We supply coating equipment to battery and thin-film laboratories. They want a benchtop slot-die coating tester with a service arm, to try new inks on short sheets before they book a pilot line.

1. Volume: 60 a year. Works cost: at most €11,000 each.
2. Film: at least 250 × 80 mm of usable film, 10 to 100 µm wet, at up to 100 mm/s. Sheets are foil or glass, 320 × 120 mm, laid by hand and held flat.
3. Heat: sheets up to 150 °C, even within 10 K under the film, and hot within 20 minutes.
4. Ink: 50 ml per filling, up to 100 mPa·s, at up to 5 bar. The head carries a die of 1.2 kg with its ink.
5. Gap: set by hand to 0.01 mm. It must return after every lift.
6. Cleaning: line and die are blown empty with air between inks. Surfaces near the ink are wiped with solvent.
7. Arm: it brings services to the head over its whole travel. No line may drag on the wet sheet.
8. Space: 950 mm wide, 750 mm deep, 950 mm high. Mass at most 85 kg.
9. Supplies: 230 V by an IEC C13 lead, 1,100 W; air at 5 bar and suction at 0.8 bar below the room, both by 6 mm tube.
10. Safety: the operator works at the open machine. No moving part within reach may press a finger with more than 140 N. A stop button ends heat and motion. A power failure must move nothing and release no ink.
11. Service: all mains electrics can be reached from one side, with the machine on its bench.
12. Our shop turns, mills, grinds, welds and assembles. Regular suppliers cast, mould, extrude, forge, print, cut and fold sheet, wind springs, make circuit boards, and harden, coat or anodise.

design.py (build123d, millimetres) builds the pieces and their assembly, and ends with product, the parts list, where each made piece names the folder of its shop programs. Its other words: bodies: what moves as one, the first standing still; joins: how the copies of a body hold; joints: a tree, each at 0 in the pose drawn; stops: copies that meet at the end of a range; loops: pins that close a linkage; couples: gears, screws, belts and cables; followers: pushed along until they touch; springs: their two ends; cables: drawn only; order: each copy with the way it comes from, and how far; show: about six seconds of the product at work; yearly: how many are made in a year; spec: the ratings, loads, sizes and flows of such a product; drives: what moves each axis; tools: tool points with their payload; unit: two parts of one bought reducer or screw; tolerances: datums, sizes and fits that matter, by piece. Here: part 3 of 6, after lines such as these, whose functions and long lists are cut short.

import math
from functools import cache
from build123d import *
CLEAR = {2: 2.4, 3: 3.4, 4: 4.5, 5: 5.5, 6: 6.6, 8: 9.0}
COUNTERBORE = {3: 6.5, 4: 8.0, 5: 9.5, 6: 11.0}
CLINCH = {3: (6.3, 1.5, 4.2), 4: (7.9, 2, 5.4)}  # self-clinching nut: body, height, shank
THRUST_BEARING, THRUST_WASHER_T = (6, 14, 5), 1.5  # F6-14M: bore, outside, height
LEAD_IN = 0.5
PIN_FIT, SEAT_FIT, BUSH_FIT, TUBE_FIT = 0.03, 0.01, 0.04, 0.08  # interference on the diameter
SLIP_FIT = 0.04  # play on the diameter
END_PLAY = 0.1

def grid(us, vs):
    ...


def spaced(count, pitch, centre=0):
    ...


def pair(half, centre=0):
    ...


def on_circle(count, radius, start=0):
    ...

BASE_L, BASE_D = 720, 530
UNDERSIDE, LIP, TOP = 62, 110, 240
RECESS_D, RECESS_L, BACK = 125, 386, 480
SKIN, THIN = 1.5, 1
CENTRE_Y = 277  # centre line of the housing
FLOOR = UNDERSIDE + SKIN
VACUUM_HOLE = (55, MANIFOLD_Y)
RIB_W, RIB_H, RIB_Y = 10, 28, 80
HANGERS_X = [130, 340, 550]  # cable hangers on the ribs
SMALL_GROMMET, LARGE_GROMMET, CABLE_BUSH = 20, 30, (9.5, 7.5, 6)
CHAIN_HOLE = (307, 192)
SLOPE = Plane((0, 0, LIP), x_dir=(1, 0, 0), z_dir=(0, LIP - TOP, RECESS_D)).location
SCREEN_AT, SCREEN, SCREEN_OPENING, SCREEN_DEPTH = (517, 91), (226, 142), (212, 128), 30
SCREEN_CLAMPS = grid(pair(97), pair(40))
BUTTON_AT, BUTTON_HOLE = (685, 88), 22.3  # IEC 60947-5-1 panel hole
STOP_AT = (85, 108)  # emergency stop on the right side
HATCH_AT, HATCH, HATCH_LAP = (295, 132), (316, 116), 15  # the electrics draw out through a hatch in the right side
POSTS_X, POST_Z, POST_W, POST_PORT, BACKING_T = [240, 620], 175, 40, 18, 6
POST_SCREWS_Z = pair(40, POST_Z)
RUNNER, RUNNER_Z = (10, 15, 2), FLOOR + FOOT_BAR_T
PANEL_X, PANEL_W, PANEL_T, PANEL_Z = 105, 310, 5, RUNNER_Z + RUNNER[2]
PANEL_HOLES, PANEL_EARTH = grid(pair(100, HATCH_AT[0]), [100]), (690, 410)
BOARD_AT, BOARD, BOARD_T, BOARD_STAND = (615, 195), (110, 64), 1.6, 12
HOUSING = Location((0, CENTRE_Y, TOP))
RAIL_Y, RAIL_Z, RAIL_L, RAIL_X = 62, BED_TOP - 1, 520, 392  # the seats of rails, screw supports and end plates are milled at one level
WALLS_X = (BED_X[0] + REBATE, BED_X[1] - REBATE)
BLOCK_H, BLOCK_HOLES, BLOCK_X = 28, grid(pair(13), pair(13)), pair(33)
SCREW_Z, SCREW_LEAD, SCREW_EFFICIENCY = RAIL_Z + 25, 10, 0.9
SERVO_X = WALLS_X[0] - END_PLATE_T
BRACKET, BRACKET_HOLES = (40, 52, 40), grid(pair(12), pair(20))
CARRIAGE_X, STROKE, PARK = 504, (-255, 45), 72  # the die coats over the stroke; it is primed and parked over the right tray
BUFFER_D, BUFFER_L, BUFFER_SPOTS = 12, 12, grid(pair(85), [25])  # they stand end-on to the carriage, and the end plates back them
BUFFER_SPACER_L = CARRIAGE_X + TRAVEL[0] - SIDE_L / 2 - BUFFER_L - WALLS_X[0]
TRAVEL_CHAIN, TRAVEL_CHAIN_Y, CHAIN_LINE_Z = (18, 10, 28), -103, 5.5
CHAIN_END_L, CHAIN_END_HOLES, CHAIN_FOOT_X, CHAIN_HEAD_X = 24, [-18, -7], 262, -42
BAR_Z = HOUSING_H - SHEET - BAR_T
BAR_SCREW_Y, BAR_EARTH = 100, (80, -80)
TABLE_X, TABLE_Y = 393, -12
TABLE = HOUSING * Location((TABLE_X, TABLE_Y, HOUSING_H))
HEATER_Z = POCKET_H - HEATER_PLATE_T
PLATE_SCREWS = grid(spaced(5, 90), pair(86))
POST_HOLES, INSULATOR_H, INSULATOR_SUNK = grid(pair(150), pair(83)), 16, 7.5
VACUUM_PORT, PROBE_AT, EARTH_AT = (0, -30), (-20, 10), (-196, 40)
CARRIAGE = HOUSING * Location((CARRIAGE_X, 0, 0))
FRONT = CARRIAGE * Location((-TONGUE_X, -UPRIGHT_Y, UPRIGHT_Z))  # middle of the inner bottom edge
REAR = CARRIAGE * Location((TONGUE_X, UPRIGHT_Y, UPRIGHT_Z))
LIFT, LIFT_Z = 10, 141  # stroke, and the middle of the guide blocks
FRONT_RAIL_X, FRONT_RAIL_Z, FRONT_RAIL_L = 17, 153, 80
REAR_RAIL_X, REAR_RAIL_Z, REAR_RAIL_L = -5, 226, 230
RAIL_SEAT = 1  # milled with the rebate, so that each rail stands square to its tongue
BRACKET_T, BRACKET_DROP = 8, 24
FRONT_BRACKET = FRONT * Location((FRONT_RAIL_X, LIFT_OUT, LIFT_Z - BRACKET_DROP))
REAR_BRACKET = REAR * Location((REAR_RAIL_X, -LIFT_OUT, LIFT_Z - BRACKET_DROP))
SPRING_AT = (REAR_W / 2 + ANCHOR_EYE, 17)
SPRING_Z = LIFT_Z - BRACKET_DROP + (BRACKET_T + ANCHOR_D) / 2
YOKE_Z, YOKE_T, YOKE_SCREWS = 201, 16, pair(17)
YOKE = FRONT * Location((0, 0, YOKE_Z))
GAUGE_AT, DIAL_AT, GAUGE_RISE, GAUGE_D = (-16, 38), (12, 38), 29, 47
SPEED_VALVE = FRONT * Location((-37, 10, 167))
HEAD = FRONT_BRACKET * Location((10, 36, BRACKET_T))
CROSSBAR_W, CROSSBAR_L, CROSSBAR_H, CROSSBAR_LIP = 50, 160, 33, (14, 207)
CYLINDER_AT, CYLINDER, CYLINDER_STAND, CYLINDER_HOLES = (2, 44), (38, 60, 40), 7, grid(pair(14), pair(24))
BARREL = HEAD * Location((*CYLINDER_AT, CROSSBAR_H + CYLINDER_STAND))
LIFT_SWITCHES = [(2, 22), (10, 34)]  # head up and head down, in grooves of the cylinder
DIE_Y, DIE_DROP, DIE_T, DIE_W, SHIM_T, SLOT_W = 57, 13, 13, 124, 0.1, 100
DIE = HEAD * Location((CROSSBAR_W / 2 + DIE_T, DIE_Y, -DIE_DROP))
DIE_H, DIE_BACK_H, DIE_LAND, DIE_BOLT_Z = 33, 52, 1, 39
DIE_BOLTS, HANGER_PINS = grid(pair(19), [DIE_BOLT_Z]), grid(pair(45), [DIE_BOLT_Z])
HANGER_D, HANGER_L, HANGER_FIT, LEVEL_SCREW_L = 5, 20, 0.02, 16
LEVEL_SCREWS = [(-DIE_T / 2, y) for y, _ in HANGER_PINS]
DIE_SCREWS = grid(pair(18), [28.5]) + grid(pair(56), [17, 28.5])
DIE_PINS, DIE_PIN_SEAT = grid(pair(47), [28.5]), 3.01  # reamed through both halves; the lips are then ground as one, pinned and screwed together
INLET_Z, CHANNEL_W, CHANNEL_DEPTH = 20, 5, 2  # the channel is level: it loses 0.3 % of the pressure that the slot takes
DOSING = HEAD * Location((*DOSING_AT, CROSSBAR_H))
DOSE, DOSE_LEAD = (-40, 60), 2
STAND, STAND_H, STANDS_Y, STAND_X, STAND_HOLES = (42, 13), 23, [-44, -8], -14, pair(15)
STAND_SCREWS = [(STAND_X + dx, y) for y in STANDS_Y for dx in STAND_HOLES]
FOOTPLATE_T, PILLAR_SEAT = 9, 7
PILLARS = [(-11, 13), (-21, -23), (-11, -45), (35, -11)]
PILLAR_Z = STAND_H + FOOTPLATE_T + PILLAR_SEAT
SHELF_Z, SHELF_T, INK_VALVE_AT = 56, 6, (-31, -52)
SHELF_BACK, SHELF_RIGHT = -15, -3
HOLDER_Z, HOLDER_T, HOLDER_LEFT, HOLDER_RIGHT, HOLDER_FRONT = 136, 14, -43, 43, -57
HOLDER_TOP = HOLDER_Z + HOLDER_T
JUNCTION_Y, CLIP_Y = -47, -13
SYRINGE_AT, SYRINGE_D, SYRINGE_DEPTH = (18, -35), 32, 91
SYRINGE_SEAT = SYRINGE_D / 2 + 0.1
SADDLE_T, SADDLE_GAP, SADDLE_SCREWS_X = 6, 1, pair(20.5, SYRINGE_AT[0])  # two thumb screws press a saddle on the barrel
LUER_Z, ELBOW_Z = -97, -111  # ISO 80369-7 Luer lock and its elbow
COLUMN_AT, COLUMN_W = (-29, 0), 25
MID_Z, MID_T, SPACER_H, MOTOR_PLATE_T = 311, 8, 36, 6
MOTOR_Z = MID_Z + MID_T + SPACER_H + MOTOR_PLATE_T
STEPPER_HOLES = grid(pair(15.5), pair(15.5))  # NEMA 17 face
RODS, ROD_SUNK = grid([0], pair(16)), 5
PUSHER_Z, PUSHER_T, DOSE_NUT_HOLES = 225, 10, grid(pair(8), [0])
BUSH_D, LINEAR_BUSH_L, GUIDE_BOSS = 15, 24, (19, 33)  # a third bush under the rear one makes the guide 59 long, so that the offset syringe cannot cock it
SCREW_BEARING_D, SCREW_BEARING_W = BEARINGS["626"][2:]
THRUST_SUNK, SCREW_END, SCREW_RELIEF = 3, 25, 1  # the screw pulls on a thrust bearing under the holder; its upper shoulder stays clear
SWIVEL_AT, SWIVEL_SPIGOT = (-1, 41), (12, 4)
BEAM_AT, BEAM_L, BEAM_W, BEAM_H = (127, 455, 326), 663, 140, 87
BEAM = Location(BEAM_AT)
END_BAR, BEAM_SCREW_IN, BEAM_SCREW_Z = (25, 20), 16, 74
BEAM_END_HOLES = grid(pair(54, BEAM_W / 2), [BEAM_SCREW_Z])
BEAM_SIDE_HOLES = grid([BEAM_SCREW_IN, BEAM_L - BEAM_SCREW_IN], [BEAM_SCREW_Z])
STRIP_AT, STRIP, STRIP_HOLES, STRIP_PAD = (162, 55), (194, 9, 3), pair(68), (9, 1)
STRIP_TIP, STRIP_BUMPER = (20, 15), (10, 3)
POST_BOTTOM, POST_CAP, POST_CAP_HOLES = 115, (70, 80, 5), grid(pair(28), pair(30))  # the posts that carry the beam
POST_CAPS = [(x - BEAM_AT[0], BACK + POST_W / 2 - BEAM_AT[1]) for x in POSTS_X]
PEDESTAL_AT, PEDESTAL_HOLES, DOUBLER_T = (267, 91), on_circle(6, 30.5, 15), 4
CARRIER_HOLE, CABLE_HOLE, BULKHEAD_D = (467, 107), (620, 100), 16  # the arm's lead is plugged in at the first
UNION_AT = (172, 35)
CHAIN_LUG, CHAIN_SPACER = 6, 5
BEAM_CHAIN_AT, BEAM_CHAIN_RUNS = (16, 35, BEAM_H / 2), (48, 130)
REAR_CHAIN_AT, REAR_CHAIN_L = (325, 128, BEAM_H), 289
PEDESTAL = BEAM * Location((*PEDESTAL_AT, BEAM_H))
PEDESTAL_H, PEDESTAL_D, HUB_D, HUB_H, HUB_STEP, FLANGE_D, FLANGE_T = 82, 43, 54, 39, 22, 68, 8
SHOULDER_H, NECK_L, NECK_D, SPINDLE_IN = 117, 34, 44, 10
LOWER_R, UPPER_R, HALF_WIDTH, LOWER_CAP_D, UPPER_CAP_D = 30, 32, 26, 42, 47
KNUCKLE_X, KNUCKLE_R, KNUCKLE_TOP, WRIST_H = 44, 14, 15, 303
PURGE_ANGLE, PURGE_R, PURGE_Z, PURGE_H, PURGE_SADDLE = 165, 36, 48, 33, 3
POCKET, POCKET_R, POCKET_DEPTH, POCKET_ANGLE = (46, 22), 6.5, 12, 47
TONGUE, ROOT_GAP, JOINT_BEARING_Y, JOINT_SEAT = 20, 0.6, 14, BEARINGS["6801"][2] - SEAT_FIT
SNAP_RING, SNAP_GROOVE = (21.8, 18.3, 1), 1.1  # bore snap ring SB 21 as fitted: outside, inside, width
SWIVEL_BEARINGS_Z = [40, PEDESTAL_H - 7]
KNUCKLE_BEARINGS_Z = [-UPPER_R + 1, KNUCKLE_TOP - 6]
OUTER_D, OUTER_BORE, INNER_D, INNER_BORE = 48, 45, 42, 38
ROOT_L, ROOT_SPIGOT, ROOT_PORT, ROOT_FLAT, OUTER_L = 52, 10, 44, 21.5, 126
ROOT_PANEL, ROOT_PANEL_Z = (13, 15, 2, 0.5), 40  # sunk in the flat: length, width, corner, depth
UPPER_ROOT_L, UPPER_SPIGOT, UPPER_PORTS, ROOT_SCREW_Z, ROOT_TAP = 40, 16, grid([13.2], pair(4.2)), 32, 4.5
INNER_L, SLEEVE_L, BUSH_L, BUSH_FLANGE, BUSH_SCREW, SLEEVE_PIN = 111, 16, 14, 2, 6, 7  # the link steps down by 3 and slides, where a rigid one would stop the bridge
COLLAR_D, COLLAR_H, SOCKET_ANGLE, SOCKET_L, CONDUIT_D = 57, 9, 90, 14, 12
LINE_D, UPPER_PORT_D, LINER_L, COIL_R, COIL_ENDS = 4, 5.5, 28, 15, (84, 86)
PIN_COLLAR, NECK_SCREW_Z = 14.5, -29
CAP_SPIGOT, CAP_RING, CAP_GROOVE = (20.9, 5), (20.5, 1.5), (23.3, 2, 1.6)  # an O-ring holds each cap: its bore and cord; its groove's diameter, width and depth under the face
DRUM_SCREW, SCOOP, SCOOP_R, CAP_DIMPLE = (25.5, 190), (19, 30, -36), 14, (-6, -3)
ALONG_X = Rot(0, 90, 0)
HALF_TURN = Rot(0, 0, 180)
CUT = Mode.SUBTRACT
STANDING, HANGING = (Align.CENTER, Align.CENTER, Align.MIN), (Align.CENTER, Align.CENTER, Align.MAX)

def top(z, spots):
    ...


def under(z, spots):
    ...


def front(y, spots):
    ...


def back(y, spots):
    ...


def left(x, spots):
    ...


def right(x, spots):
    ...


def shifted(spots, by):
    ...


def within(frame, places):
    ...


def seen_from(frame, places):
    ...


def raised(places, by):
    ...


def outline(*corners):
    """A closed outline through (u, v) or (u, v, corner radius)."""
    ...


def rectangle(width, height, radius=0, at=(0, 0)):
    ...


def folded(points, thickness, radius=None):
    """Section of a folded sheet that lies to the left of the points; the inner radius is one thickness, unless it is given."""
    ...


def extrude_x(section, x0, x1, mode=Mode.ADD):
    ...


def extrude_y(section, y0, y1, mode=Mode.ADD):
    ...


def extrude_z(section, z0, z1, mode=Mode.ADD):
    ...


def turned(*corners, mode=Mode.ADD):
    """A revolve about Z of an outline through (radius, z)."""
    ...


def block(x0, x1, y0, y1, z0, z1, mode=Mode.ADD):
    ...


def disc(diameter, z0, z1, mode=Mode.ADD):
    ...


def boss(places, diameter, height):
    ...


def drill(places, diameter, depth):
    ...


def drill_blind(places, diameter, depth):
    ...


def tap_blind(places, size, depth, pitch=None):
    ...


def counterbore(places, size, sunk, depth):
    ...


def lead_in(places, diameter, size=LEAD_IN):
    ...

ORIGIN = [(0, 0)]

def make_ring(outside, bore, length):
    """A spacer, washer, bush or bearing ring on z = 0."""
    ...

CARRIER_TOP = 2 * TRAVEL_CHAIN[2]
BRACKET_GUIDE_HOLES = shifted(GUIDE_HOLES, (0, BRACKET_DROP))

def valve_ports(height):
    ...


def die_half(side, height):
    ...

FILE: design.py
@cache
def make_die_back():
    with BuildPart() as part:
        die_half(-1, DIE_BACK_H)
        drill(right(0, DIE_SCREWS), 4, DIE_T)
        drill(right(0, DIE_PINS), 3, DIE_T)
        drill(right(0, DIE_BOLTS), CLEAR[6], DIE_T)
        extrude_x(rectangle(HANGER_D + 0.1, HANGER_D + 3, HANGER_D, HANGER_PINS[0]), -DIE_T, 0, CUT)  # this pin also places the die sideways
        drill(right(0, HANGER_PINS[1:]), HANGER_D + 2.5, DIE_T)
        drill(top(DIE_BACK_H, LEVEL_SCREWS), 3, DIE_BACK_H - DIE_BOLT_Z)
    return part.part


@cache
def make_die_front():
    with BuildPart() as part:
        die_half(1, DIE_H)
        with BuildSketch(Plane.YZ), Locations((0, INLET_Z)):  # channel
            SlotOverall(SLOT_W, CHANNEL_W)
        extrude(amount=CHANNEL_DEPTH, mode=CUT)
        drill(left(0, DIE_SCREWS), CLEAR[4], DIE_T)
        drill(left(0, DIE_PINS), DIE_PIN_SEAT, DIE_T)
        drill(left(0, [(0, INLET_Z)]), 2.5, DIE_T)
        tap_blind(right(DIE_T, [(0, INLET_Z)]), 5, 6)
    return part.part


@cache
def make_die_shim():
    y, s, roof = DIE_W / 2, SLOT_W / 2, INLET_Z + CHANNEL_W / 2 + 0.5
    with BuildPart() as part:
        extrude_x(outline((-y, 0), (-s, 0), (-s, roof, 3), (s, roof, 3), (s, 0), (y, 0), (y, DIE_H), (-y, DIE_H)), 0, SHIM_T)
        drill(left(0, DIE_SCREWS), CLEAR[4], SHIM_T)
        drill(left(0, DIE_PINS), 3.2, SHIM_T)
    return part.part


@cache
def make_dowel(diameter, length):
    with BuildPart() as part:
        disc(diameter, 0, length)
    return part.part


# ================================================================ dosing unit
COLUMN_L, PILLAR_L = MID_Z - HOLDER_TOP, HOLDER_Z - PILLAR_Z
SHELF_SET_SCREWS = back(SHELF_BACK, [(PILLARS[1][0], SHELF_T / 2)]) + right(SHELF_RIGHT, [(PILLARS[2][1], SHELF_T / 2)])
HOLDER_SIDE_HOLES = grid([JUNCTION_Y, CLIP_Y], [HOLDER_T / 2])
SADDLE_HOLES = grid(SADDLE_SCREWS_X, [HOLDER_T / 2])
INK_VALVE_TAP = under(0, ORIGIN)


@cache
def make_dosing_stand():
    with BuildPart() as part:
        extrude_z(rectangle(*STAND, 2), 0, STAND_H)
        drill(under(0, grid(STAND_HOLES, [0])), CLEAR[4], STAND_H)
    return part.part


@cache
def make_dosing_foot_plate():
    with BuildPart() as part:
        extrude_z(outline((-35, -52, 2), (9, -52, 4), (43, -19, 4), (43, -3, 4), (-3, 21, 4), (-16, 21, 4), (-35, -2, 4)), 0, FOOTPLATE_T)
        drill(under(0, STAND_SCREWS), CLEAR[4], FOOTPLATE_T)
        counterbore(under(0, PILLARS), 4, 4.5, FOOTPLATE_T)
    return part.part


@cache
def make_pillar():
    with BuildPart() as part:
        disc(8, 0, PILLAR_L)
        chamfer(part.edges().filter_by(GeomType.CIRCLE), 0.3)
        tap_blind(top(PILLAR_L, ORIGIN) + under(0, ORIGIN), 4, 10)
    return part.part


@cache
def make_valve_shelf():
    with BuildPart() as part:
        extrude_z(outline((-40, -61, 2), (SHELF_RIGHT, -61, 4), (SHELF_RIGHT, -36, 4), (-14, SHELF_BACK, 2), (-29, SHELF_BACK, 2), (-40, -28, 4)), 0, SHELF_T)
        drill(under(0, PILLARS[1:3]), 8.1, SHELF_T)
        drill(under(0, [INK_VALVE_AT]), CLEAR[4], SHELF_T)
        drill(SHELF_SET_SCREWS, 3, 8)
    return part.part


@cache
def make_ink_valve():
    with BuildPart() as part:
        extrude_z(rectangle(15, 15, 2), 0, 38)
        disc(10, 38, 42)
        drill(INK_VALVE_TAP, 4, 8)
        drill(back(7.5, [(0, 18)]), 3.2, 4)  # ink in
        drill(back(7.5, [(0, 32)]), 4.2, 4)  # purge gas in
        drill(right(7.5, [(-2, 10)]) + top(42, ORIGIN), 4.2, 4)  # ink out, and pilot air
    return part.part


@cache
def make_syringe_holder():
    x, y = SYRINGE_AT
    with BuildPart() as part:
        extrude_z(outline((HOLDER_LEFT, HOLDER_FRONT, 2), (HOLDER_RIGHT, HOLDER_FRONT, 2), (HOLDER_RIGHT, -5, 6), (9, 50, 6), (-10, 50, 6), (HOLDER_LEFT, 15, 4)), 0, HOLDER_T)
        extrude_z(rectangle(2 * SYRINGE_SEAT, 80, SYRINGE_D, (x, y + SYRINGE_D / 2 - 40)), 0, HOLDER_T, CUT)  # the syringe slides in from the front
        counterbore(top(HOLDER_T, PILLARS), 4, 5, HOLDER_T)
        drill(top(HOLDER_T, ORIGIN), SCREW_BEARING_D - SEAT_FIT, SCREW_BEARING_W)
        drill(top(HOLDER_T, ORIGIN), 13, SCREW_BEARING_W + 1)
        drill(top(HOLDER_T, ORIGIN), 7, HOLDER_T)
        drill(under(0, ORIGIN), THRUST_BEARING[1] + 0.2, THRUST_SUNK)
        drill(top(HOLDER_T, RODS), 8, ROD_SUNK)
        drill(under(0, [COLUMN_AT] + RODS), CLEAR[5], HOLDER_T)
        drill(top(HOLDER_T, [SWIVEL_AT]), SWIVEL_SPIGOT[0], SWIVEL_SPIGOT[1] + 0.5)
        drill(under(0, [SWIVEL_AT]), CLEAR[6], HOLDER_T)
        tap_blind(front(HOLDER_FRONT, SADDLE_HOLES), 4, 11)
        tap_blind(left(HOLDER_LEFT, HOLDER_SIDE_HOLES), 3, 7)
    return part.part


SADDLE_FACE = HOLDER_FRONT - SADDLE_GAP - SADDLE_T


@cache
def make_syringe_saddle():
    (x, y), ears = SYRINGE_AT, SADDLE_FACE + SADDLE_T
    (x0, x1), (a, b), horns = pair(25, x), pair(12, x), y - 12.5
    with BuildPart() as part:
        with BuildSketch(Plane.XY.offset(0.5)):
            add(outline((x0, SADDLE_FACE, 2), (x1, SADDLE_FACE, 2), (x1, ears), (b, ears, 3.5), (b, horns), (a, horns), (a, ears, 3.5), (x0, ears)))
            with Locations((x, y + SYRINGE_SEAT - SYRINGE_D / 2)):
                Circle(SYRINGE_SEAT, mode=CUT)
        extrude(amount=HOLDER_T - 1)
        drill(front(SADDLE_FACE, SADDLE_HOLES), CLEAR[4], SADDLE_T)
    return part.part


def column_section():
    """25 x 25 profile with four 6 mm slots."""
    face = COLUMN_W / 2
    side = [(face, 3.1), (face - 1.8, 3.1), (face - 1.8, 5.5), (face - 3.4, 5.5), (face - 6.1, 2.8)]
    with BuildSketch() as sketch:
        RectangleRounded(COLUMN_W, COLUMN_W, 1.5)
        with PolarLocations(0, 4):
            Polygon(*side, *[(x, -y) for x, y in side[::-1]], align=None, mode=CUT)
    return sketch.sketch


@cache
def make_dosing_column():
    with BuildPart() as part:
        extrude_z(column_section(), 0, COLUMN_L)
        tap_blind(top(COLUMN_L, ORIGIN) + under(0, ORIGIN), 5, 13)
    return part.part


@cache
def make_slot_nut():
    with BuildPart() as part:
        block(-5, 5, -4, 4, -3.3, -1.8)
        block(-3, 3, -4, 4, -1.8, -0.3)
        drill(top(0, ORIGIN), 3, 4)
    return part.part


@cache
def make_dose_sensor():
    with BuildPart() as part:
        extrude_z(rectangle(20, 20, 1, (-5, 0)), 0, 6)
        counterbore(top(6, ORIGIN), 3, 3.2, 6)
    return part.part


@cache
def make_bearing_plate():
    with BuildPart() as part:
        extrude_z(outline((-42, -14, 3), (-27, -27, 3), (25, -27, 5), (25, 24, 5), (-29, 24, 3), (-42, 14, 3)), 0, MID_T)
        drill(under(0, ORIGIN), SCREW_BEARING_D - SEAT_FIT, SCREW_BEARING_W)  # the upper bearing only steadies the screw
        drill(under(0, ORIGIN), 13, MID_T)
        drill(under(0, RODS), 8, ROD_SUNK)
        drill(under(0, STEPPER_HOLES), CLEAR[3], MID_T)
        drill(under(0, [COLUMN_AT] + RODS), CLEAR[5], MID_T)
    return part.part


@cache
def make_motor_spacer():
    with BuildPart() as part:
        disc(8, 0, SPACER_H)
        disc(CLEAR[3], 0, SPACER_H, CUT)
    return part.part


@cache
def make_stepper_plate():
    with BuildPart() as part:
        extrude_z(rectangle(65, 52, 4, (-7.5, -1)), 0, MOTOR_PLATE_T)
        drill(under(0, ORIGIN), 22.1, MOTOR_PLATE_T)
        drill(under(0, STEPPER_HOLES), CLEAR[3], MOTOR_PLATE_T)
        drill(under(0, [COLUMN_AT]), 9.5, MOTOR_PLATE_T)  # passes the column's screw
        drill_blind(left(-40, [(17, MOTOR_PLATE_T / 2)]), 2.5, 4)
    return part.part


def stepper_section(corner):
    a, b = 21, 21 - corner
    return outline((a, -b), (a, b), (b, a), (-b, a), (-a, b), (-a, -b), (-b, -a), (b, -a))


STEPPER_TAPS = under(0, STEPPER_HOLES)


@cache
def make_stepper_flange():
    with BuildPart() as part:
        extrude_z(stepper_section(3), 0, 6)
        disc(22, -2, 0)
        disc(5.08, -2, 6, CUT)
        drill(STEPPER_TAPS, 3, 4.5)
        for turn in range(0, 360, 90):  # recesses in its sides
            extrude(Rot(0, 0, turn) * Plane.YZ.offset(21) * rectangle(22, 2.5, at=(0, 4.75)), -1, mode=CUT)
    return part.part


@cache
def make_stepper_stator():
    with BuildPart() as part:
        extrude_z(stepper_section(3.5), 6, 52)
        disc(26.2, 6, 52, CUT)
    return part.part


@cache
def make_stepper_end():
    with BuildPart() as part:
        extrude_z(stepper_section(3), 52, 62)
        chamfer(part.edges().group_by(Axis.Z)[-1], 1)
        disc(5.08, 52, 62, CUT)
        drill(top(62, STEPPER_HOLES), 6, 2.5)  # the motor's own screws
        boss(top(59.5, STEPPER_HOLES), 5.2, 2)
        block(-8, 8, 21, 29, 52, 60)  # four-way socket
    return part.part


@cache
def make_stepper_rotor():
    with BuildPart() as part:
        disc(5, -24, 61)
        disc(26, 6.05, 51.95)
    return part.part


@cache
def make_lead_screw():
    with BuildPart() as part:
        disc(6, -SCREW_END, COLUMN_L + 24)
        disc(8, 0, COLUMN_L - SCREW_RELIEF)
    return part.part


@cache
def make_thrust_race():
    """Housing washer, cage and balls."""
    bore, outside, height = THRUST_BEARING
    with BuildPart() as part:
        disc(outside, 0, THRUST_WASHER_T)
        disc(outside - 1, THRUST_WASHER_T, height - THRUST_WASHER_T)
        disc(bore + 0.2, 0, height, CUT)
    return part.part


@cache
def make_thrust_washer():
    bore, outside, height = THRUST_BEARING
    with BuildPart() as part:
        disc(outside - 0.2, height - THRUST_WASHER_T, height)
        disc(bore, 0, height, CUT)
    return part.part

@cache
def make_lead_nut():
    with BuildPart() as part:
        disc(10.2, -8, 15)
        extrude_z(rectangle(22, 14, 7), 0, 3)
        disc(8.08, -8, 15, CUT)
        drill(top(3, DOSE_NUT_HOLES), CLEAR[3], 3)
    return part.part


ROD_TAPS = top(COLUMN_L + ROD_SUNK, ORIGIN) + under(-ROD_SUNK, ORIGIN)


@cache
def make_guide_rod():
    """Screwed at both ends, the rods tie the bearing plate to the holder."""
    with BuildPart() as part:
        disc(8, -ROD_SUNK, COLUMN_L + ROD_SUNK)
        chamfer(part.edges().filter_by(GeomType.CIRCLE), LEAD_IN)
        drill(ROD_TAPS, 5, 13)
    return part.part


@cache
def make_pusher():
    with BuildPart() as part:
        extrude_z(outline((-12, -26, 4), (8, -46, 4), (30, -46, 8), (30, -26, 8), (12, -10, 10), (12, 26, 6), (-12, 26, 6)), 0, PUSHER_T)
        boss(under(0, RODS[1:]), *GUIDE_BOSS)
        drill(top(PUSHER_T, RODS[1:]), BUSH_D - BUSH_FIT, PUSHER_T + GUIDE_BOSS[1])
        drill(top(PUSHER_T, RODS[:1]), BUSH_D - BUSH_FIT, PUSHER_T - 2)
        drill(top(PUSHER_T, RODS[:1]), 9, PUSHER_T)
        drill(top(PUSHER_T, ORIGIN), 10.3, PUSHER_T)
        drill(top(PUSHER_T, DOSE_NUT_HOLES), 3, PUSHER_T)
        drill(top(PUSHER_T, [SYRINGE_AT]), CLEAR[4], PUSHER_T)
    return part.part


PISTON_Z = -SYRINGE_DEPTH - DOSE[0]
PLUNGER_TOP = PUSHER_Z - HOLDER_TOP
PLUNGER_TAP = top(PLUNGER_TOP, ORIGIN)


@cache
def make_syringe():
    """The barrel hangs by its shoulder on z = 0; bore 28."""
    r = SYRINGE_D / 2
    with BuildPart() as part:
        turned((1, LUER_Z - 7.5), (2, LUER_Z - 7.5), (2.22, LUER_Z), (4, LUER_Z), (4, LUER_Z - 5.5), (5, LUER_Z - 5.5), (5, LUER_Z), (r, -95, 2), (r, 0), (r + 1, 0), (r + 1, 5), (r + 2.5, 5), (r + 2.5, 7), (r, 7), (r, 11), (r + 0.7, 11), (r + 0.7, 24, 1),
               (8.5, 24), (8.5, 29), (5, 29), (5, 31), (6, 31), (6, 33), (3.55, 33), (3.55, 20), (14, 20), (14, -SYRINGE_DEPTH), (1, -SYRINGE_DEPTH))
        drill(back(r + 1, [(0, 17)]), 2, 5)  # vent behind the piston
    return part.part


@cache
def make_luer_elbow():
    with BuildPart() as part:
        turned((1, ELBOW_Z), (4, ELBOW_Z), (4, LUER_Z - 1), (2.19, LUER_Z - 1), (2, LUER_Z - 7.5), (2, LUER_Z - 8), (1, LUER_Z - 8))
        block(-4.5, 4.5, -4.5, 4.5, ELBOW_Z - 4.5, ELBOW_Z + 4.5)
        boss(back(4.5, [(0, ELBOW_Z)]), 8, 8)  # nut for the tube
        disc(2, ELBOW_Z, LUER_Z, CUT)
        drill(back(12.5, [(0, ELBOW_Z)]), 3.2, 14.5)
    return part.part


@cache
def make_plunger():
    with BuildPart() as part:
        disc(27.92, PISTON_Z, PISTON_Z + 10)
        disc(7, PISTON_Z, PLUNGER_TOP)
        for z in spaced(12, 2, 47):  # graduation
            turned((3.1, z), (3.5, z - 0.5), (3.5, z + 0.5), mode=CUT)
        drill(PLUNGER_TAP, 4, 10)
    return part.part


@cache
def make_thumb_screw(length, head, height):
    with BuildPart() as part:
        disc(4, -length, 0)
        disc(8, 0, 1.5)
        disc(head, 1.5, height)
        with PolarLocations(head / 2 + 0.3, 12):
            Cylinder(0.9, height, align=STANDING, mode=CUT)
    return part.part


@cache
def make_junction_box():
    with BuildPart() as part:
        block(-2, 14, -10, 6, -14, 0)
        block(-2, 0, -6, 6, 0, 12)
        drill(left(-2, [(0, HOLDER_T / 2)]), CLEAR[3], 2)
    return part.part


@cache
def make_cable_clip():
    with BuildPart() as part:
        extrude_z(rectangle(2, 12, at=(-1, 2)), -4, 4)
        boss(top(-4, [(-3.5, 9)]), 7, 8)
        drill(top(4, [(-3.5, 9)]), 4, 8)
        drill(left(-2, ORIGIN), CLEAR[3], 2)
    return part.part


# ================================================================ rear beam
POST_H = BEAM_AT[2] - POST_CAP[2] - POST_BOTTOM
POST_CAP_SCREWS = [hole for at in POST_CAPS for hole in shifted(POST_CAP_HOLES, at)]
STRIP_SCREWS = [(STRIP_AT[0] + x, STRIP_AT[1]) for x in STRIP_HOLES]
BEAM_CHAIN_SCREWS = [(BEAM_CHAIN_AT[0] + run + CHAIN_LUG, BEAM_CHAIN_AT[1]) for run in BEAM_CHAIN_RUNS]
REAR_CHAIN_SCREWS = [(REAR_CHAIN_AT[0] + x, REAR_CHAIN_AT[1]) for x in (-CHAIN_LUG, REAR_CHAIN_L + CHAIN_LUG)]
UNION_SCREW = (UNION_AT[0], UNION_AT[1] + 11)


@cache
def make_beam_post():
    with BuildPart() as part:
        extrude_z(rectangle(POST_W, POST_W, 3), 0, POST_H)
        extrude_z(rectangle(POST_W - 4, POST_W - 4, 1), 0, POST_H, CUT)
        screws = grid([0], [z - POST_BOTTOM for z in POST_SCREWS_Z])
        drill(front(-POST_W / 2, screws), CLEAR[6], 2)
        drill(back(POST_W / 2, screws), 13, 2)  # for the screws and their key
        drill(front(-POST_W / 2, [(0, POST_Z - POST_BOTTOM)]), POST_PORT, 2)
    return part.part


@cache
def make_post_cap():
    with BuildPart() as part:
        extrude_z(rectangle(*POST_CAP[:2], 4), -POST_CAP[2], 0)
        drill(top(0, POST_CAP_HOLES), 5, POST_CAP[2])
        drill(top(0, ORIGIN), 24, POST_CAP[2])
    return part.part


@cache
def make_beam_floor():
    y0, y1, z = SKIN, BEAM_W - SKIN, BEAM_H - 2 * SKIN - 0.5
    with BuildPart() as part:
        extrude_x(folded([(y0, z), (y0, 0), (y1, 0), (y1, z)], SKIN), SKIN, BEAM_L - SKIN)
        drill(under(0, POST_CAP_SCREWS), CLEAR[5], SKIN)
        drill(under(0, POST_CAPS), 24, SKIN)
        drill(under(0, [PEDESTAL_AT]), 28, SKIN)
        drill(front(y0, BEAM_SIDE_HOLES) + back(y1, BEAM_SIDE_HOLES), CLEAR[4], SKIN)
        drill(front(y0, STRIP_SCREWS) + under(0, BEAM_CHAIN_SCREWS[:1]), CLINCH[3][2], SKIN)
    return part.part


@cache
def make_beam_cover():
    with BuildPart() as part:
        extrude_x(folded([(BEAM_W, 0), (BEAM_W, BEAM_H), (0, BEAM_H), (0, 0)], SKIN), SKIN, BEAM_L - SKIN)
        drill(front(0, BEAM_SIDE_HOLES) + back(BEAM_W, BEAM_SIDE_HOLES), CLEAR[4], SKIN)
        drill(front(0, STRIP_SCREWS) + top(BEAM_H, shifted(PEDESTAL_HOLES, PEDESTAL_AT)), CLEAR[3], SKIN)
        drill(top(BEAM_H, [PEDESTAL_AT]), 28, SKIN)
        drill(top(BEAM_H, [CABLE_HOLE]), SMALL_GROMMET, SKIN)
        drill(top(BEAM_H, [CARRIER_HOLE]), BULKHEAD_D + 0.2, SKIN)
        drill(top(BEAM_H, BEAM_CHAIN_SCREWS[1:] + REAR_CHAIN_SCREWS + [UNION_SCREW]), CLINCH[3][2], SKIN)
    return part.part


@cache
def make_beam_doubler():
    with BuildPart() as part:
        extrude_z(rectangle(92, 76, 4), -DOUBLER_T, 0)
        drill(top(0, PEDESTAL_HOLES), 3, DOUBLER_T)
        drill(top(0, ORIGIN), 28, DOUBLER_T)
    return part.part


@cache
def make_beam_end_bar():
    width, height = END_BAR
    y = BEAM_W / 2 - 2 * SKIN
    with BuildPart() as part:
        block(0, width, -y, y, -height / 2, height / 2)
        tap_blind(left(0, shifted(BEAM_END_HOLES, (-BEAM_W / 2, -BEAM_SCREW_Z))), 4, 8)
        tap_blind(front(-y, [(BEAM_SCREW_IN - SKIN, 0)]) + back(y, [(BEAM_SCREW_IN - SKIN, 0)]), 4, 8)
    return part.part


@cache
def make_beam_cap():
    with BuildPart() as part:
        extrude_x(outline((0, 0), (BEAM_W, 0), (BEAM_W, BEAM_H, 2 * SKIN), (0, BEAM_H, 2 * SKIN)), 0, SKIN)
        drill(left(0, BEAM_END_HOLES), CLEAR[4], SKIN)
    return part.part


@cache
def make_beam_strip():
    length, height, thickness = STRIP
    with BuildPart() as part:
        x, angle = STRIP_TIP[0] - length / 2, math.radians(STRIP_TIP[1])
        extrude_z(folded([(length / 2, 0), (x, 0), (x - STRIP_TIP[0] * math.cos(angle), -STRIP_TIP[0] * math.sin(angle))], thickness), -height / 2, height / 2)
        drill(back(0, grid(STRIP_HOLES, [0])), CLEAR[3], thickness)
    return part.part


@cache
def make_strip_bumper():
    diameter, height = STRIP_BUMPER
    with BuildPart() as part:
        turned((0, 0), (diameter / 2, 0), (diameter / 2 - 0.8, -height), (0, -height))
    return part.part


@cache
def make_strip_pad():
    side, thickness = STRIP_PAD
    with BuildPart() as part:
        extrude_z(rectangle(side, side, 0.5), 0, thickness)
        disc(CLEAR[3], 0, thickness, CUT)
    return part.part


@cache
def make_tube_union():
    with BuildPart() as part:
        extrude_x(rectangle(13, 19, 3, (0, 9.5)), -8, 8)
        block(-5, 5, 0, 16, 0, 3)
        drill(left(-8, [(0, 12)]), 6.2, 16)
        drill(top(3, [(0, UNION_SCREW[1] - UNION_AT[1])]), CLEAR[3], 3)
    return part.part


@cache
def make_arm_socket():
    with BuildPart() as part:
        turned((0, -14), (BULKHEAD_D / 2, -14), (BULKHEAD_D / 2, 0), (11, 0), (11, 2.5, 1), (6, 2.5), (6, 8), (0, 8))
        extrude_y(outline((8.5, 0), (38, 0), (38, 2.5), (18, 3.5, 12), (8.5, 11)), -5, 5)  # foot, which backs the plug against the conduit's pull
    return part.part


@cache
def make_arm_plug():
    with BuildPart() as part:
        turned((6, 2.5), (8, 2.5), (8, 12), (7.2, 20), (6.2, 20), (6.2, 12), (0, 12), (0, 8), (6, 8))
    return part.part


# ================================================================ arm
PURGE_VALVE = PEDESTAL * Location((0, 0, PURGE_Z), (0, 0, PURGE_ANGLE))
PURGE_SCREW = within(Rot(0, 0, 35), right(PEDESTAL_D / 2 + PURGE_SADDLE, [(0, 20)]))
PURGE_PORTS = within(Pos(PURGE_R, 0, 0), valve_ports(PURGE_H))
POCKET_WAY = Rot(0, 90 - POCKET_ANGLE, 0)
JOINT_BEARINGS = front(-JOINT_BEARING_Y, ORIGIN) + back(JOINT_BEARING_Y, ORIGIN)
JOINT_MOUTHS, JOINT_RINGS = raised(JOINT_BEARINGS, HALF_WIDTH - JOINT_BEARING_Y), raised(JOINT_BEARINGS, -SNAP_RING[2])
KNUCKLE_MOUTH = Pos(KNUCKLE_X, 0, KNUCKLE_TOP)
KNUCKLE_RINGS = under(KNUCKLE_BEARINGS_Z[0] + 5 + SNAP_RING[2], [(KNUCKLE_X, 0)]) + top(KNUCKLE_BEARINGS_Z[1] - SNAP_RING[2], [(KNUCKLE_X, 0)])
PIN_HALF = JOINT_BEARING_Y + 5 + END_PLAY / 2
SWIVEL_POST_L = WRIST_H - HOLDER_TOP + KNUCKLE_BEARINGS_Z[0]
BUSH_SCREWS = [Rot(0, 0, angle) * right(OUTER_D / 2, [(0, OUTER_L - BUSH_SCREW)])[0] for angle in pair(30, 90)]
SLEEVE_PINS = front(-INNER_D / 2 - 1, [(0, SLEEVE_PIN)]) + back(INNER_D / 2 + 1, [(0, SLEEVE_PIN)])
ROOT_PORTS = [Rot(0, 0, angle) * right(OUTER_D / 2, [(0, ROOT_PORT)])[0] for angle in (SOCKET_ANGLE, 180)]  # the motor's lead, and the purge gas
ROOT_SCREWS = left(-INNER_D / 2, [(0, ROOT_SCREW_Z)]) + right(INNER_D / 2, [(0, ROOT_SCREW_Z)])
CARRIER_SOCKET = Pos(0, 0, -ROOT_L) * ROOT_PORTS[0]
NECK_SCREW = left(-NECK_D / 2, [(0, NECK_SCREW_Z)])
DRUM_SCREW_MOUTH = front(-HALF_WIDTH, on_circle(1, *DRUM_SCREW))
CAP_GROOVES = raised(JOINT_MOUTHS, -CAP_GROOVE[2] - CAP_GROOVE[1])
COLLAR_SCREW = (-COLLAR_D / 2 - 3, COLLAR_H / 2)


@cache
def make_pedestal():
    (low, high), seat = SWIVEL_BEARINGS_Z, 16 - SEAT_FIT / 2  # 6804 bearings
    with BuildPart() as part:
        turned((17, 0), (FLANGE_D / 2 - 1, 0), (FLANGE_D / 2 - 1, 2), (FLANGE_D / 2, 2), (FLANGE_D / 2, FLANGE_T - 1), (FLANGE_D / 2 - 1, FLANGE_T), (HUB_D / 2, FLANGE_T), (HUB_D / 2, HUB_STEP), (HUB_D / 2 - 1, HUB_STEP), (HUB_D / 2 - 1, HUB_H - 1), (HUB_D / 2 - 2, HUB_H),
               (PEDESTAL_D / 2, HUB_H), (PEDESTAL_D / 2, PEDESTAL_H), (seat + LEAD_IN, PEDESTAL_H), (seat, PEDESTAL_H - LEAD_IN), (seat, high), (14, high), (14, low + 7), (seat, low + 7), (seat, low),
               (17, low - 1))
        drill(top(FLANGE_T, PEDESTAL_HOLES), CLEAR[3], FLANGE_T)
        drill(seen_from(PEDESTAL, within(PURGE_VALVE, PURGE_SCREW)), 4, 12)
    return part.part


@cache
def make_spindle():
    low, neck = SWIVEL_BEARINGS_Z[0] - END_PLAY, SHOULDER_H - NECK_L
    r = 10 - SLIP_FIT / 2
    with BuildPart() as part:
        turned((0, low), (10 - LEAD_IN, low), (10, low + LEAD_IN), (10, PEDESTAL_H), (11.8, PEDESTAL_H), (11.8, neck), (r, neck), (r, neck + SPINDLE_IN - 1), (r - LEAD_IN, neck + SPINDLE_IN - LEAD_IN), (0, neck + SPINDLE_IN - LEAD_IN))
        tap_blind(under(low, ORIGIN), 8, 13)
    return part.part


def bearing_bore(mouth, length, rings):
    """One bore for two 6801 bearings, each of which stops on a snap ring."""
    drill([mouth], JOINT_SEAT, length)
    drill(raised(rings, SNAP_GROOVE), SNAP_RING[0], SNAP_GROOVE)


def joint_room(tilt):
    """Pocket for a root's tongue, and a bearing seat in each cheek."""
    extrude(tilt * Pos(0, 0, -POCKET_DEPTH) * rectangle(*POCKET, POCKET_R), 60, mode=CUT)
    bearing_bore(JOINT_MOUTHS[1], 2 * HALF_WIDTH, JOINT_RINGS)
    lead_in(JOINT_MOUTHS, JOINT_SEAT)
    drill(raised(CAP_GROOVES, CAP_GROOVE[1]), *CAP_GROOVE[:2])


@cache
def make_snap_ring():
    with BuildPart() as part:
        add(make_ring(*SNAP_RING))
        block(0, SNAP_RING[0], -1.5, 1.5, 0, SNAP_RING[2], CUT)
    return part.part


@cache
def make_cap_ring():
    bore, cord = CAP_RING
    with BuildPart() as part:
        Torus((bore + cord) / 2, cord / 2)
    return part.part


@cache
def make_lower_housing_blank():
    with BuildPart() as part:
        revolve(outline((0, -HALF_WIDTH), (LOWER_R, -HALF_WIDTH, 8), (LOWER_R, HALF_WIDTH, 8), (0, HALF_WIDTH)), Axis.Y)
        disc(NECK_D, -NECK_L, -5)
        on_neck = lambda edge: all(abs(math.hypot(p.X, p.Y) - NECK_D / 2) < 0.01 and p.Z > 1 - NECK_L for p in edge.positions([0.1, 0.5, 0.9]))
        fillet([edge for edge in part.edges() if edge.geom_type != GeomType.LINE and on_neck(edge)], 4.5)
    return part.part


@cache
def make_lower_housing():
    with BuildPart() as part:
        add(make_lower_housing_blank())
        joint_room(POCKET_WAY)
        drill(under(-NECK_L, ORIGIN), 20, SPINDLE_IN)
        lead_in(under(-NECK_L, ORIGIN), 20)
        drill(NECK_SCREW, 4, NECK_D / 2)
        drill(DRUM_SCREW_MOUTH, COUNTERBORE[3], 4)
        tap_blind(raised(DRUM_SCREW_MOUTH, -4), 3, 7)
    return part.part


@cache
def make_upper_housing_blank():
    flare = math.radians(32)
    tip = KNUCKLE_X + KNUCKLE_R / math.sin(flare)
    shoulder = tip - HALF_WIDTH / math.tan(flare)
    with BuildPart() as part:
        with BuildSketch(Plane.XZ) as side:
            Circle(UPPER_R)
            with Locations((0, -UPPER_R)):
                Rectangle(tip, UPPER_R + KNUCKLE_TOP, align=Align.MIN)
            fillet(side.vertices().sort_by_distance((UPPER_R, KNUCKLE_TOP, 0))[0], 8)
        extrude(amount=UPPER_R, both=True)
        extrude_z(outline((-40, -HALF_WIDTH), (shoulder, -HALF_WIDTH, 16), (tip, 0, KNUCKLE_R), (shoulder, HALF_WIDTH, 16), (-40, HALF_WIDTH)), -40, 40, Mode.INTERSECT)
        normals = lambda edge: [face.normal_at(edge @ 0.5) for face in part.faces() if any(edge.is_same(e) for e in face.edges())]
        fillet([edge for edge in part.edges() if len(n := normals(edge)) == 2 and n[0].dot(n[1]) < 0.9], 5)
        with Locations(*[(SCOOP[0], y, SCOOP[2]) for y in pair(SCOOP[1])]):
            Sphere(SCOOP_R, mode=CUT)
    return part.part


CABLE_EXIT = POCKET_WAY * Pos(6, 0, 0)


@cache
def make_upper_housing():
    with BuildPart() as part:
        add(make_upper_housing_blank())
        joint_room(POCKET_WAY * Rot(180, 0, 0))
        boss_end = CABLE_EXIT * Pos(0, 0, 40)
        drill([boss_end], 11, 30)
        bearing_bore(Pos(0, 0, 3) * KNUCKLE_MOUTH, 3 + KNUCKLE_TOP + UPPER_R, KNUCKLE_RINGS)
    return part.part


def root_tongue(saddle, diameter):
    """Cuts a turned root to a tongue round the pin, and a saddle that clears the housing."""
    with BuildSketch() as waste:
        Circle(saddle)
        with Locations((0, -saddle)):
            Rectangle(diameter + 2, saddle + 15, align=(Align.CENTER, Align.MIN))
    with BuildSketch() as beside:
        add(waste.sketch)
        with Locations((0, saddle)):
            SlotCenterToCenter(2 * saddle, TONGUE, rotation=90, mode=CUT)
        fillet([v for v in beside.vertices() if abs(abs(v.X) - TONGUE / 2) < 0.01 and v.Y > 1], 3.5)
    extrude_y(beside.sketch, -diameter, diameter, CUT)
    extrude_y(waste.sketch, TONGUE / 2, diameter, CUT)
    extrude_y(waste.sketch, -diameter, -TONGUE / 2, CUT)
    drill(back(TONGUE / 2, ORIGIN), 12 - PIN_FIT, TONGUE)
    lead_in(back(TONGUE / 2, ORIGIN), 12 - PIN_FIT, 0.3)


def root_flat():
    block(-OUTER_D, OUTER_D, -OUTER_D, -ROOT_FLAT, -OUTER_D, ROOT_L - 3, CUT)


def root_blank(diameter, bore, length, spigot):
    r, end = (bore + TUBE_FIT) / 2, length + spigot
    turned((0, -TONGUE / 2 - 1), (diameter / 2, -TONGUE / 2 - 1), (diameter / 2, length), (r, length), (r, end - 1), (r - LEAD_IN, end), (0, end))


@cache
def make_lower_root_blank():
    with BuildPart() as part:
        root_blank(OUTER_D, OUTER_BORE, ROOT_L, ROOT_SPIGOT)
        disc(36, ROOT_PORT - 7, ROOT_L + ROOT_SPIGOT, CUT)
    return part.part


@cache
def make_lower_root():
    with BuildPart() as part:
        add(make_lower_root_blank())
        root_tongue(LOWER_R + ROOT_GAP, OUTER_D)
        root_flat()
        extrude_y(rectangle(ROOT_PANEL[1], ROOT_PANEL[0], ROOT_PANEL[2], (0, ROOT_PANEL_Z)), -ROOT_FLAT, ROOT_PANEL[3] - ROOT_FLAT, CUT)
        drill(ROOT_PORTS, CABLE_BUSH[0], 10)
    return part.part


@cache
def make_upper_root_blank():
    with BuildPart() as part:
        root_blank(INNER_D, INNER_BORE, UPPER_ROOT_L, UPPER_SPIGOT)
    return part.part


@cache
def make_upper_root():
    with BuildPart() as part:
        add(make_upper_root_blank())
        root_tongue(UPPER_R + ROOT_GAP, INNER_D)
        drill(top(UPPER_ROOT_L + UPPER_SPIGOT, UPPER_PORTS), UPPER_PORT_D, UPPER_ROOT_L + UPPER_SPIGOT - 20)
        tap_blind(ROOT_SCREWS, 3, ROOT_TAP)
    return part.part


@cache
def make_line_bush(hole, length, collar, height):
    """Its collar lies on z = 0."""
    r = LINE_D / 2
    with BuildPart() as part:
        turned((r, -length), (hole / 2 - 0.3, -length), (hole / 2, 1 - length), (hole / 2, 0), (collar / 2, 0), (collar / 2, height, 1), (r, height))
    return part.part


@cache
def make_joint_pin():
    with BuildPart() as part:
        disc(12, -PIN_HALF, PIN_HALF)
        chamfer(part.edges().filter_by(GeomType.CIRCLE), LEAD_IN)
        disc(PIN_COLLAR, -JOINT_BEARING_Y, -TONGUE / 2)  # it stops on the tongue, and centres it between the bearings
        tap_blind(top(PIN_HALF, ORIGIN) + under(-PIN_HALF, ORIGIN), 5, 10)
    return part.part


def joint_cap(diameter):
    """The rim is undercut, so that a finger nail or a blade lifts it."""
    r, spigot, length = diameter / 2, CAP_SPIGOT[0] / 2, CAP_SPIGOT[1]
    turned((0, 2.5 - length), (6, 2.5 - length), (6, -length), (spigot - 0.8, -length), (spigot, 1 - length), (spigot, 0), (r - 2, 0), (r - 2, 0.8), (r, 0.8), (r, 1.8), (r - 0.7, 2.5),
           (r - 3, 2.5), (r - 3.5, 3), (0, 3))


@cache
def make_lower_cap():
    with BuildPart() as part:
        joint_cap(LOWER_CAP_D)
    return part.part


@cache
def make_upper_cap():
    with BuildPart() as part:
        joint_cap(UPPER_CAP_D)
        drill_blind(top(3, [CAP_DIMPLE]), 2.5, 0.5)
    return part.part


def tube(diameter, inside, length):
    r, bore = diameter / 2, inside / 2
    turned((bore + 0.3, 0), (r - 0.3, 0), (r, 0.3), (r, length - 0.3), (r - 0.3, length), (bore + 0.3, length), (bore, length - 0.3), (bore, 0.3))


@cache
def make_outer_tube():
    with BuildPart() as part:
        tube(OUTER_D, OUTER_BORE, OUTER_L)
        drill(BUSH_SCREWS, 2, 4)
    return part.part


@cache
def make_inner_tube():
    with BuildPart() as part:
        tube(INNER_D, INNER_BORE, INNER_L)
        drill(SLEEVE_PINS, 3, 6)
    return part.part


@cache
def make_slide_sleeve():
    """Pressed and pinned on the inner tube's end; it runs in the outer tube and ends the stroke both ways."""
    r, bore = OUTER_BORE / 2 - 0.08, INNER_D / 2 - 0.04
    with BuildPart() as part:
        turned((bore - 2, 0), (r - LEAD_IN, 0), (r, LEAD_IN), (r, SLEEVE_L), (bore + 0.3, SLEEVE_L), (bore, SLEEVE_L - 0.3), (bore, BUSH_FLANGE), (bore - 2, BUSH_FLANGE))
        drill([Pos(0, 0, BUSH_FLANGE) * place for place in raised(SLEEVE_PINS, 1)], 3.1, 6)
    return part.part


@cache
def make_mouth_bush():
    r, bore = OUTER_BORE / 2 - 0.02, INNER_D / 2 + 0.08
    with BuildPart() as part:
        turned((bore, -BUSH_L), (r - LEAD_IN, -BUSH_L), (r, LEAD_IN - BUSH_L), (r, 0), (OUTER_D / 2, 0), (OUTER_D / 2, 0.5), (bore + 0.6, BUSH_FLANGE), (bore, BUSH_FLANGE))
        drill([Pos(0, 0, -OUTER_L) * place for place in BUSH_SCREWS], CLEAR[2], 6)
    return part.part


@cache
def make_arm_collar():
    x, z = COLLAR_SCREW
    with BuildPart() as part:
        disc(COLLAR_D, 0, COLLAR_H)
        fillet(part.edges().filter_by(GeomType.CIRCLE), 2)
        block(x - 4, -OUTER_D / 2, -5, 5, 0, COLLAR_H)
        extrude(CARRIER_SOCKET * Pos(0, 4, -1) * rectangle(12, 16, 2), 5.5)  # web to the conduit's socket, which stands over the root's port
        boss(raised([CARRIER_SOCKET], -1), CONDUIT_D + 4, SOCKET_L + 1)
        drill(raised([CARRIER_SOCKET], SOCKET_L), CONDUIT_D - 0.8, SOCKET_L + 1)  # a rib of this bore snaps into a groove of the corrugated conduit
        drill(raised([CARRIER_SOCKET], SOCKET_L), CONDUIT_D + 0.4, 2)
        drill(raised([CARRIER_SOCKET], SOCKET_L - 3.2), CONDUIT_D + 0.4, SOCKET_L - 2.2)
        extrude(CARRIER_SOCKET * Pos(0, 0, SOCKET_L) * rectangle(CONDUIT_D + 6, 1), 5 - SOCKET_L, mode=CUT)
        extrude_y(rectangle(7, COLLAR_H - 2, 2.5, (COLLAR_D / 2 + 0.5, COLLAR_H / 2)), -3, 3)  # eye for a cable tie
        drill(front(-3, [(COLLAR_D / 2 + 1.5, COLLAR_H / 2)]), 2, 6)
        disc(OUTER_D + 0.05, 0, 20, CUT)
        disc(OUTER_D + 1.6, -20, 0, CUT)
        block(x - 4, 0, -0.8, 0.8, 0, COLLAR_H, CUT)
        drill(front(-5, [COLLAR_SCREW]), CLEAR[3], 10)
    return part.part


@cache
def make_swivel_post():
    end = SWIVEL_POST_L + KNUCKLE_BEARINGS_Z[1] + 5 + END_PLAY - KNUCKLE_BEARINGS_Z[0]
    r, length = (SWIVEL_SPIGOT[0] - SLIP_FIT) / 2, SWIVEL_SPIGOT[1]
    with BuildPart() as part:
        turned((0, -length), (r - LEAD_IN, -length), (r, LEAD_IN - length), (r, 0), (9, 0), (9, SWIVEL_POST_L - 2), (7.3, SWIVEL_POST_L - 2), (7.3, SWIVEL_POST_L), (6, SWIVEL_POST_L), (6, end - LEAD_IN), (6 - LEAD_IN, end), (0, end))
        tap_blind(under(-length, ORIGIN), 6, 17)
        tap_blind(top(end, ORIGIN), 5, 10)
    return part.part


@cache
def make_purge_valve():
    """Its origin lies on the pedestal's axis, and its saddle on the pedestal."""
    with BuildPart() as part:
        extrude_z(rectangle(20, 20, 2, (PURGE_R, 0)), 0, PURGE_H)
        block(PURGE_R + 8, PURGE_R + 15, -9, 9, 2, 20)  # coil
        revolve(Plane.XZ * rectangle(PURGE_SADDLE, 14, at=((PEDESTAL_D + PURGE_SADDLE) / 2, 20)), Axis.Z, 48)
        block(PEDESTAL_D / 2 + 1, PURGE_R, 0, 7, 13, 27)
        drill(PURGE_PORTS, 10, 8)
        drill(PURGE_SCREW, CLEAR[4], PURGE_SADDLE + 1)
    return part.part


# ================================================================ where the copies stand
def at(frame, z, spots):
    return within(frame, top(z, spots))


def upright(places):
    """Stands a rail or its block on end."""
    return [place * Rot(0, 0, 90) for place in places]


SCREEN_FRAME = SLOPE * Pos(*SCREEN_AT)
START_BUTTON, STOP_BUTTON = SLOPE * Pos(*BUTTON_AT), right(BASE_L, [STOP_AT])[0]
CLAMP_PLACES = [SCREEN_FRAME * Location((x, y, -SCREEN_DEPTH), (0, 0, 0 if x > 0 else 180)) for x, y in SCREEN_CLAMPS]
FOOT_BARS = [Pos(0, 0, FLOOR), Location((BASE_L, BASE_D, FLOOR), (0, 0, 180))]
RUNNERS = [Location((0, HATCH_AT[0] + side * HATCH[0] / 2, RUNNER_Z + RUNNER[0] / 2), (90 * side, 0, 0)) for side in pair(1)]
HANGERS = [Location((x, CENTRE_Y + side * RIB_Y, TOP - SKIN - RIB_H), (0, 0, 90 + 90 * side)) for side, x in grid(pair(1), HANGERS_X)]
SMALL_GROMMETS = front(RECESS_D, [CHAIN_HOLE]) + at(BEAM, BEAM_H, [CABLE_HOLE]) + under(UNDERSIDE, [VACUUM_HOLE])
UNIT_Z, BOARD_Z = PANEL_Z + PANEL_T, PANEL_Z + BOARD_STAND
RAILS = at(HOUSING, RAIL_Z, grid([RAIL_X], pair(RAIL_Y)))
BLOCKS = [place * (HALF_TURN if x < 0 else Location()) for x in BLOCK_X for place in at(CARRIAGE, RAIL_Z, grid([x], pair(RAIL_Y)))]
BUFFER_SPACERS = within(HOUSING, right(WALLS_X[0], BUFFER_SPOTS))
BUFFERS = raised(BUFFER_SPACERS, BUFFER_SPACER_L) + within(HOUSING, left(WALLS_X[1], BUFFER_SPOTS))
CHAIN_FOOT, CHAIN_HEAD = HOUSING * Pos(CHAIN_FOOT_X, TRAVEL_CHAIN_Y, 0), CARRIAGE * Pos(CHAIN_HEAD_X, TRAVEL_CHAIN_Y, CARRIER_TOP)
HEATER_PLATE = TABLE * Pos(0, 0, HEATER_Z)
PLATE_SEATS = within(HEATER_PLATE, under(0, PLATE_SCREWS))
SIDES = [CARRIAGE * HALF_TURN, CARRIAGE]
SCREW_AXIS = HOUSING * Pos(0, 0, SCREW_Z) * ALONG_X
SERVO = SCREW_AXIS * Pos(0, 0, SERVO_X)
BALL_NUT = SCREW_AXIS * Pos(0, 0, CARRIAGE_X - BRACKET[0] / 2)
INSULATOR_SEATS = within(HOUSING, under(BAR_Z + 5, shifted(POST_HOLES, (TABLE_X, TABLE_Y))))
EARTH_STUDS = within(HEATER_PLATE, under(0, [EARTH_AT])) + within(HOUSING, under(BAR_Z, [BAR_EARTH])) + top(UNIT_Z, [PANEL_EARTH])
LIFT_BLOCKS = upright(within(FRONT, back(-RAIL_SEAT, [(FRONT_RAIL_X, LIFT_Z)])) + within(REAR, front(RAIL_SEAT, [(REAR_RAIL_X, LIFT_Z)])))
COUNTER_SPRING = REAR * Pos(*SPRING_AT, SPRING_Z)

BLOCK_SEATS = within(FRONT_BRACKET, back(BRACKET_T, BRACKET_GUIDE_HOLES)) + within(REAR_BRACKET, front(-BRACKET_T, BRACKET_GUIDE_HOLES))
STEPPER_SEATS = within(DOSING, under(MID_Z, STEPPER_HOLES))
GAUGE, DIAL = YOKE * Pos(*GAUGE_AT, YOKE_T), YOKE * Pos(*DIAL_AT, YOKE_T)
DIAL_TIP = Pos(DIAL.position.X, DIAL.position.Y, HEAD.position.Z + CROSSBAR_H)
LIFT_SWITCH_TOPS = [BARREL * Pos(CYLINDER[0] / 2 - 2, y, z) for y, z in LIFT_SWITCHES]
ADAPTORS = at(SPEED_VALVE, 22, ORIGIN) + within(PURGE_VALVE, PURGE_PORTS[:1])
SMALL_FITTINGS = raised(ADAPTORS, 7) + within(DIE, right(DIE_T + SHIM_T, [(0, INLET_Z)]))
AIR_FITTINGS = within(SPEED_VALVE, under(0, ORIGIN)) + within(YOKE, under(0, [GAUGE_AT]))
INK_VALVE = DOSING * Pos(*INK_VALVE_AT, SHELF_Z + SHELF_T)
HOLDER = DOSING * Pos(0, 0, HOLDER_Z)
SYRINGE = DOSING * Pos(*SYRINGE_AT, HOLDER_TOP)
PUSHER = DOSING * Pos(0, 0, PUSHER_Z)
STEPPER = DOSING * Pos(0, 0, MOTOR_Z)
JUNCTION, CLIP = HOLDER * Pos(HOLDER_LEFT, JUNCTION_Y, 0), HOLDER * Pos(HOLDER_LEFT, CLIP_Y, HOLDER_T / 2)
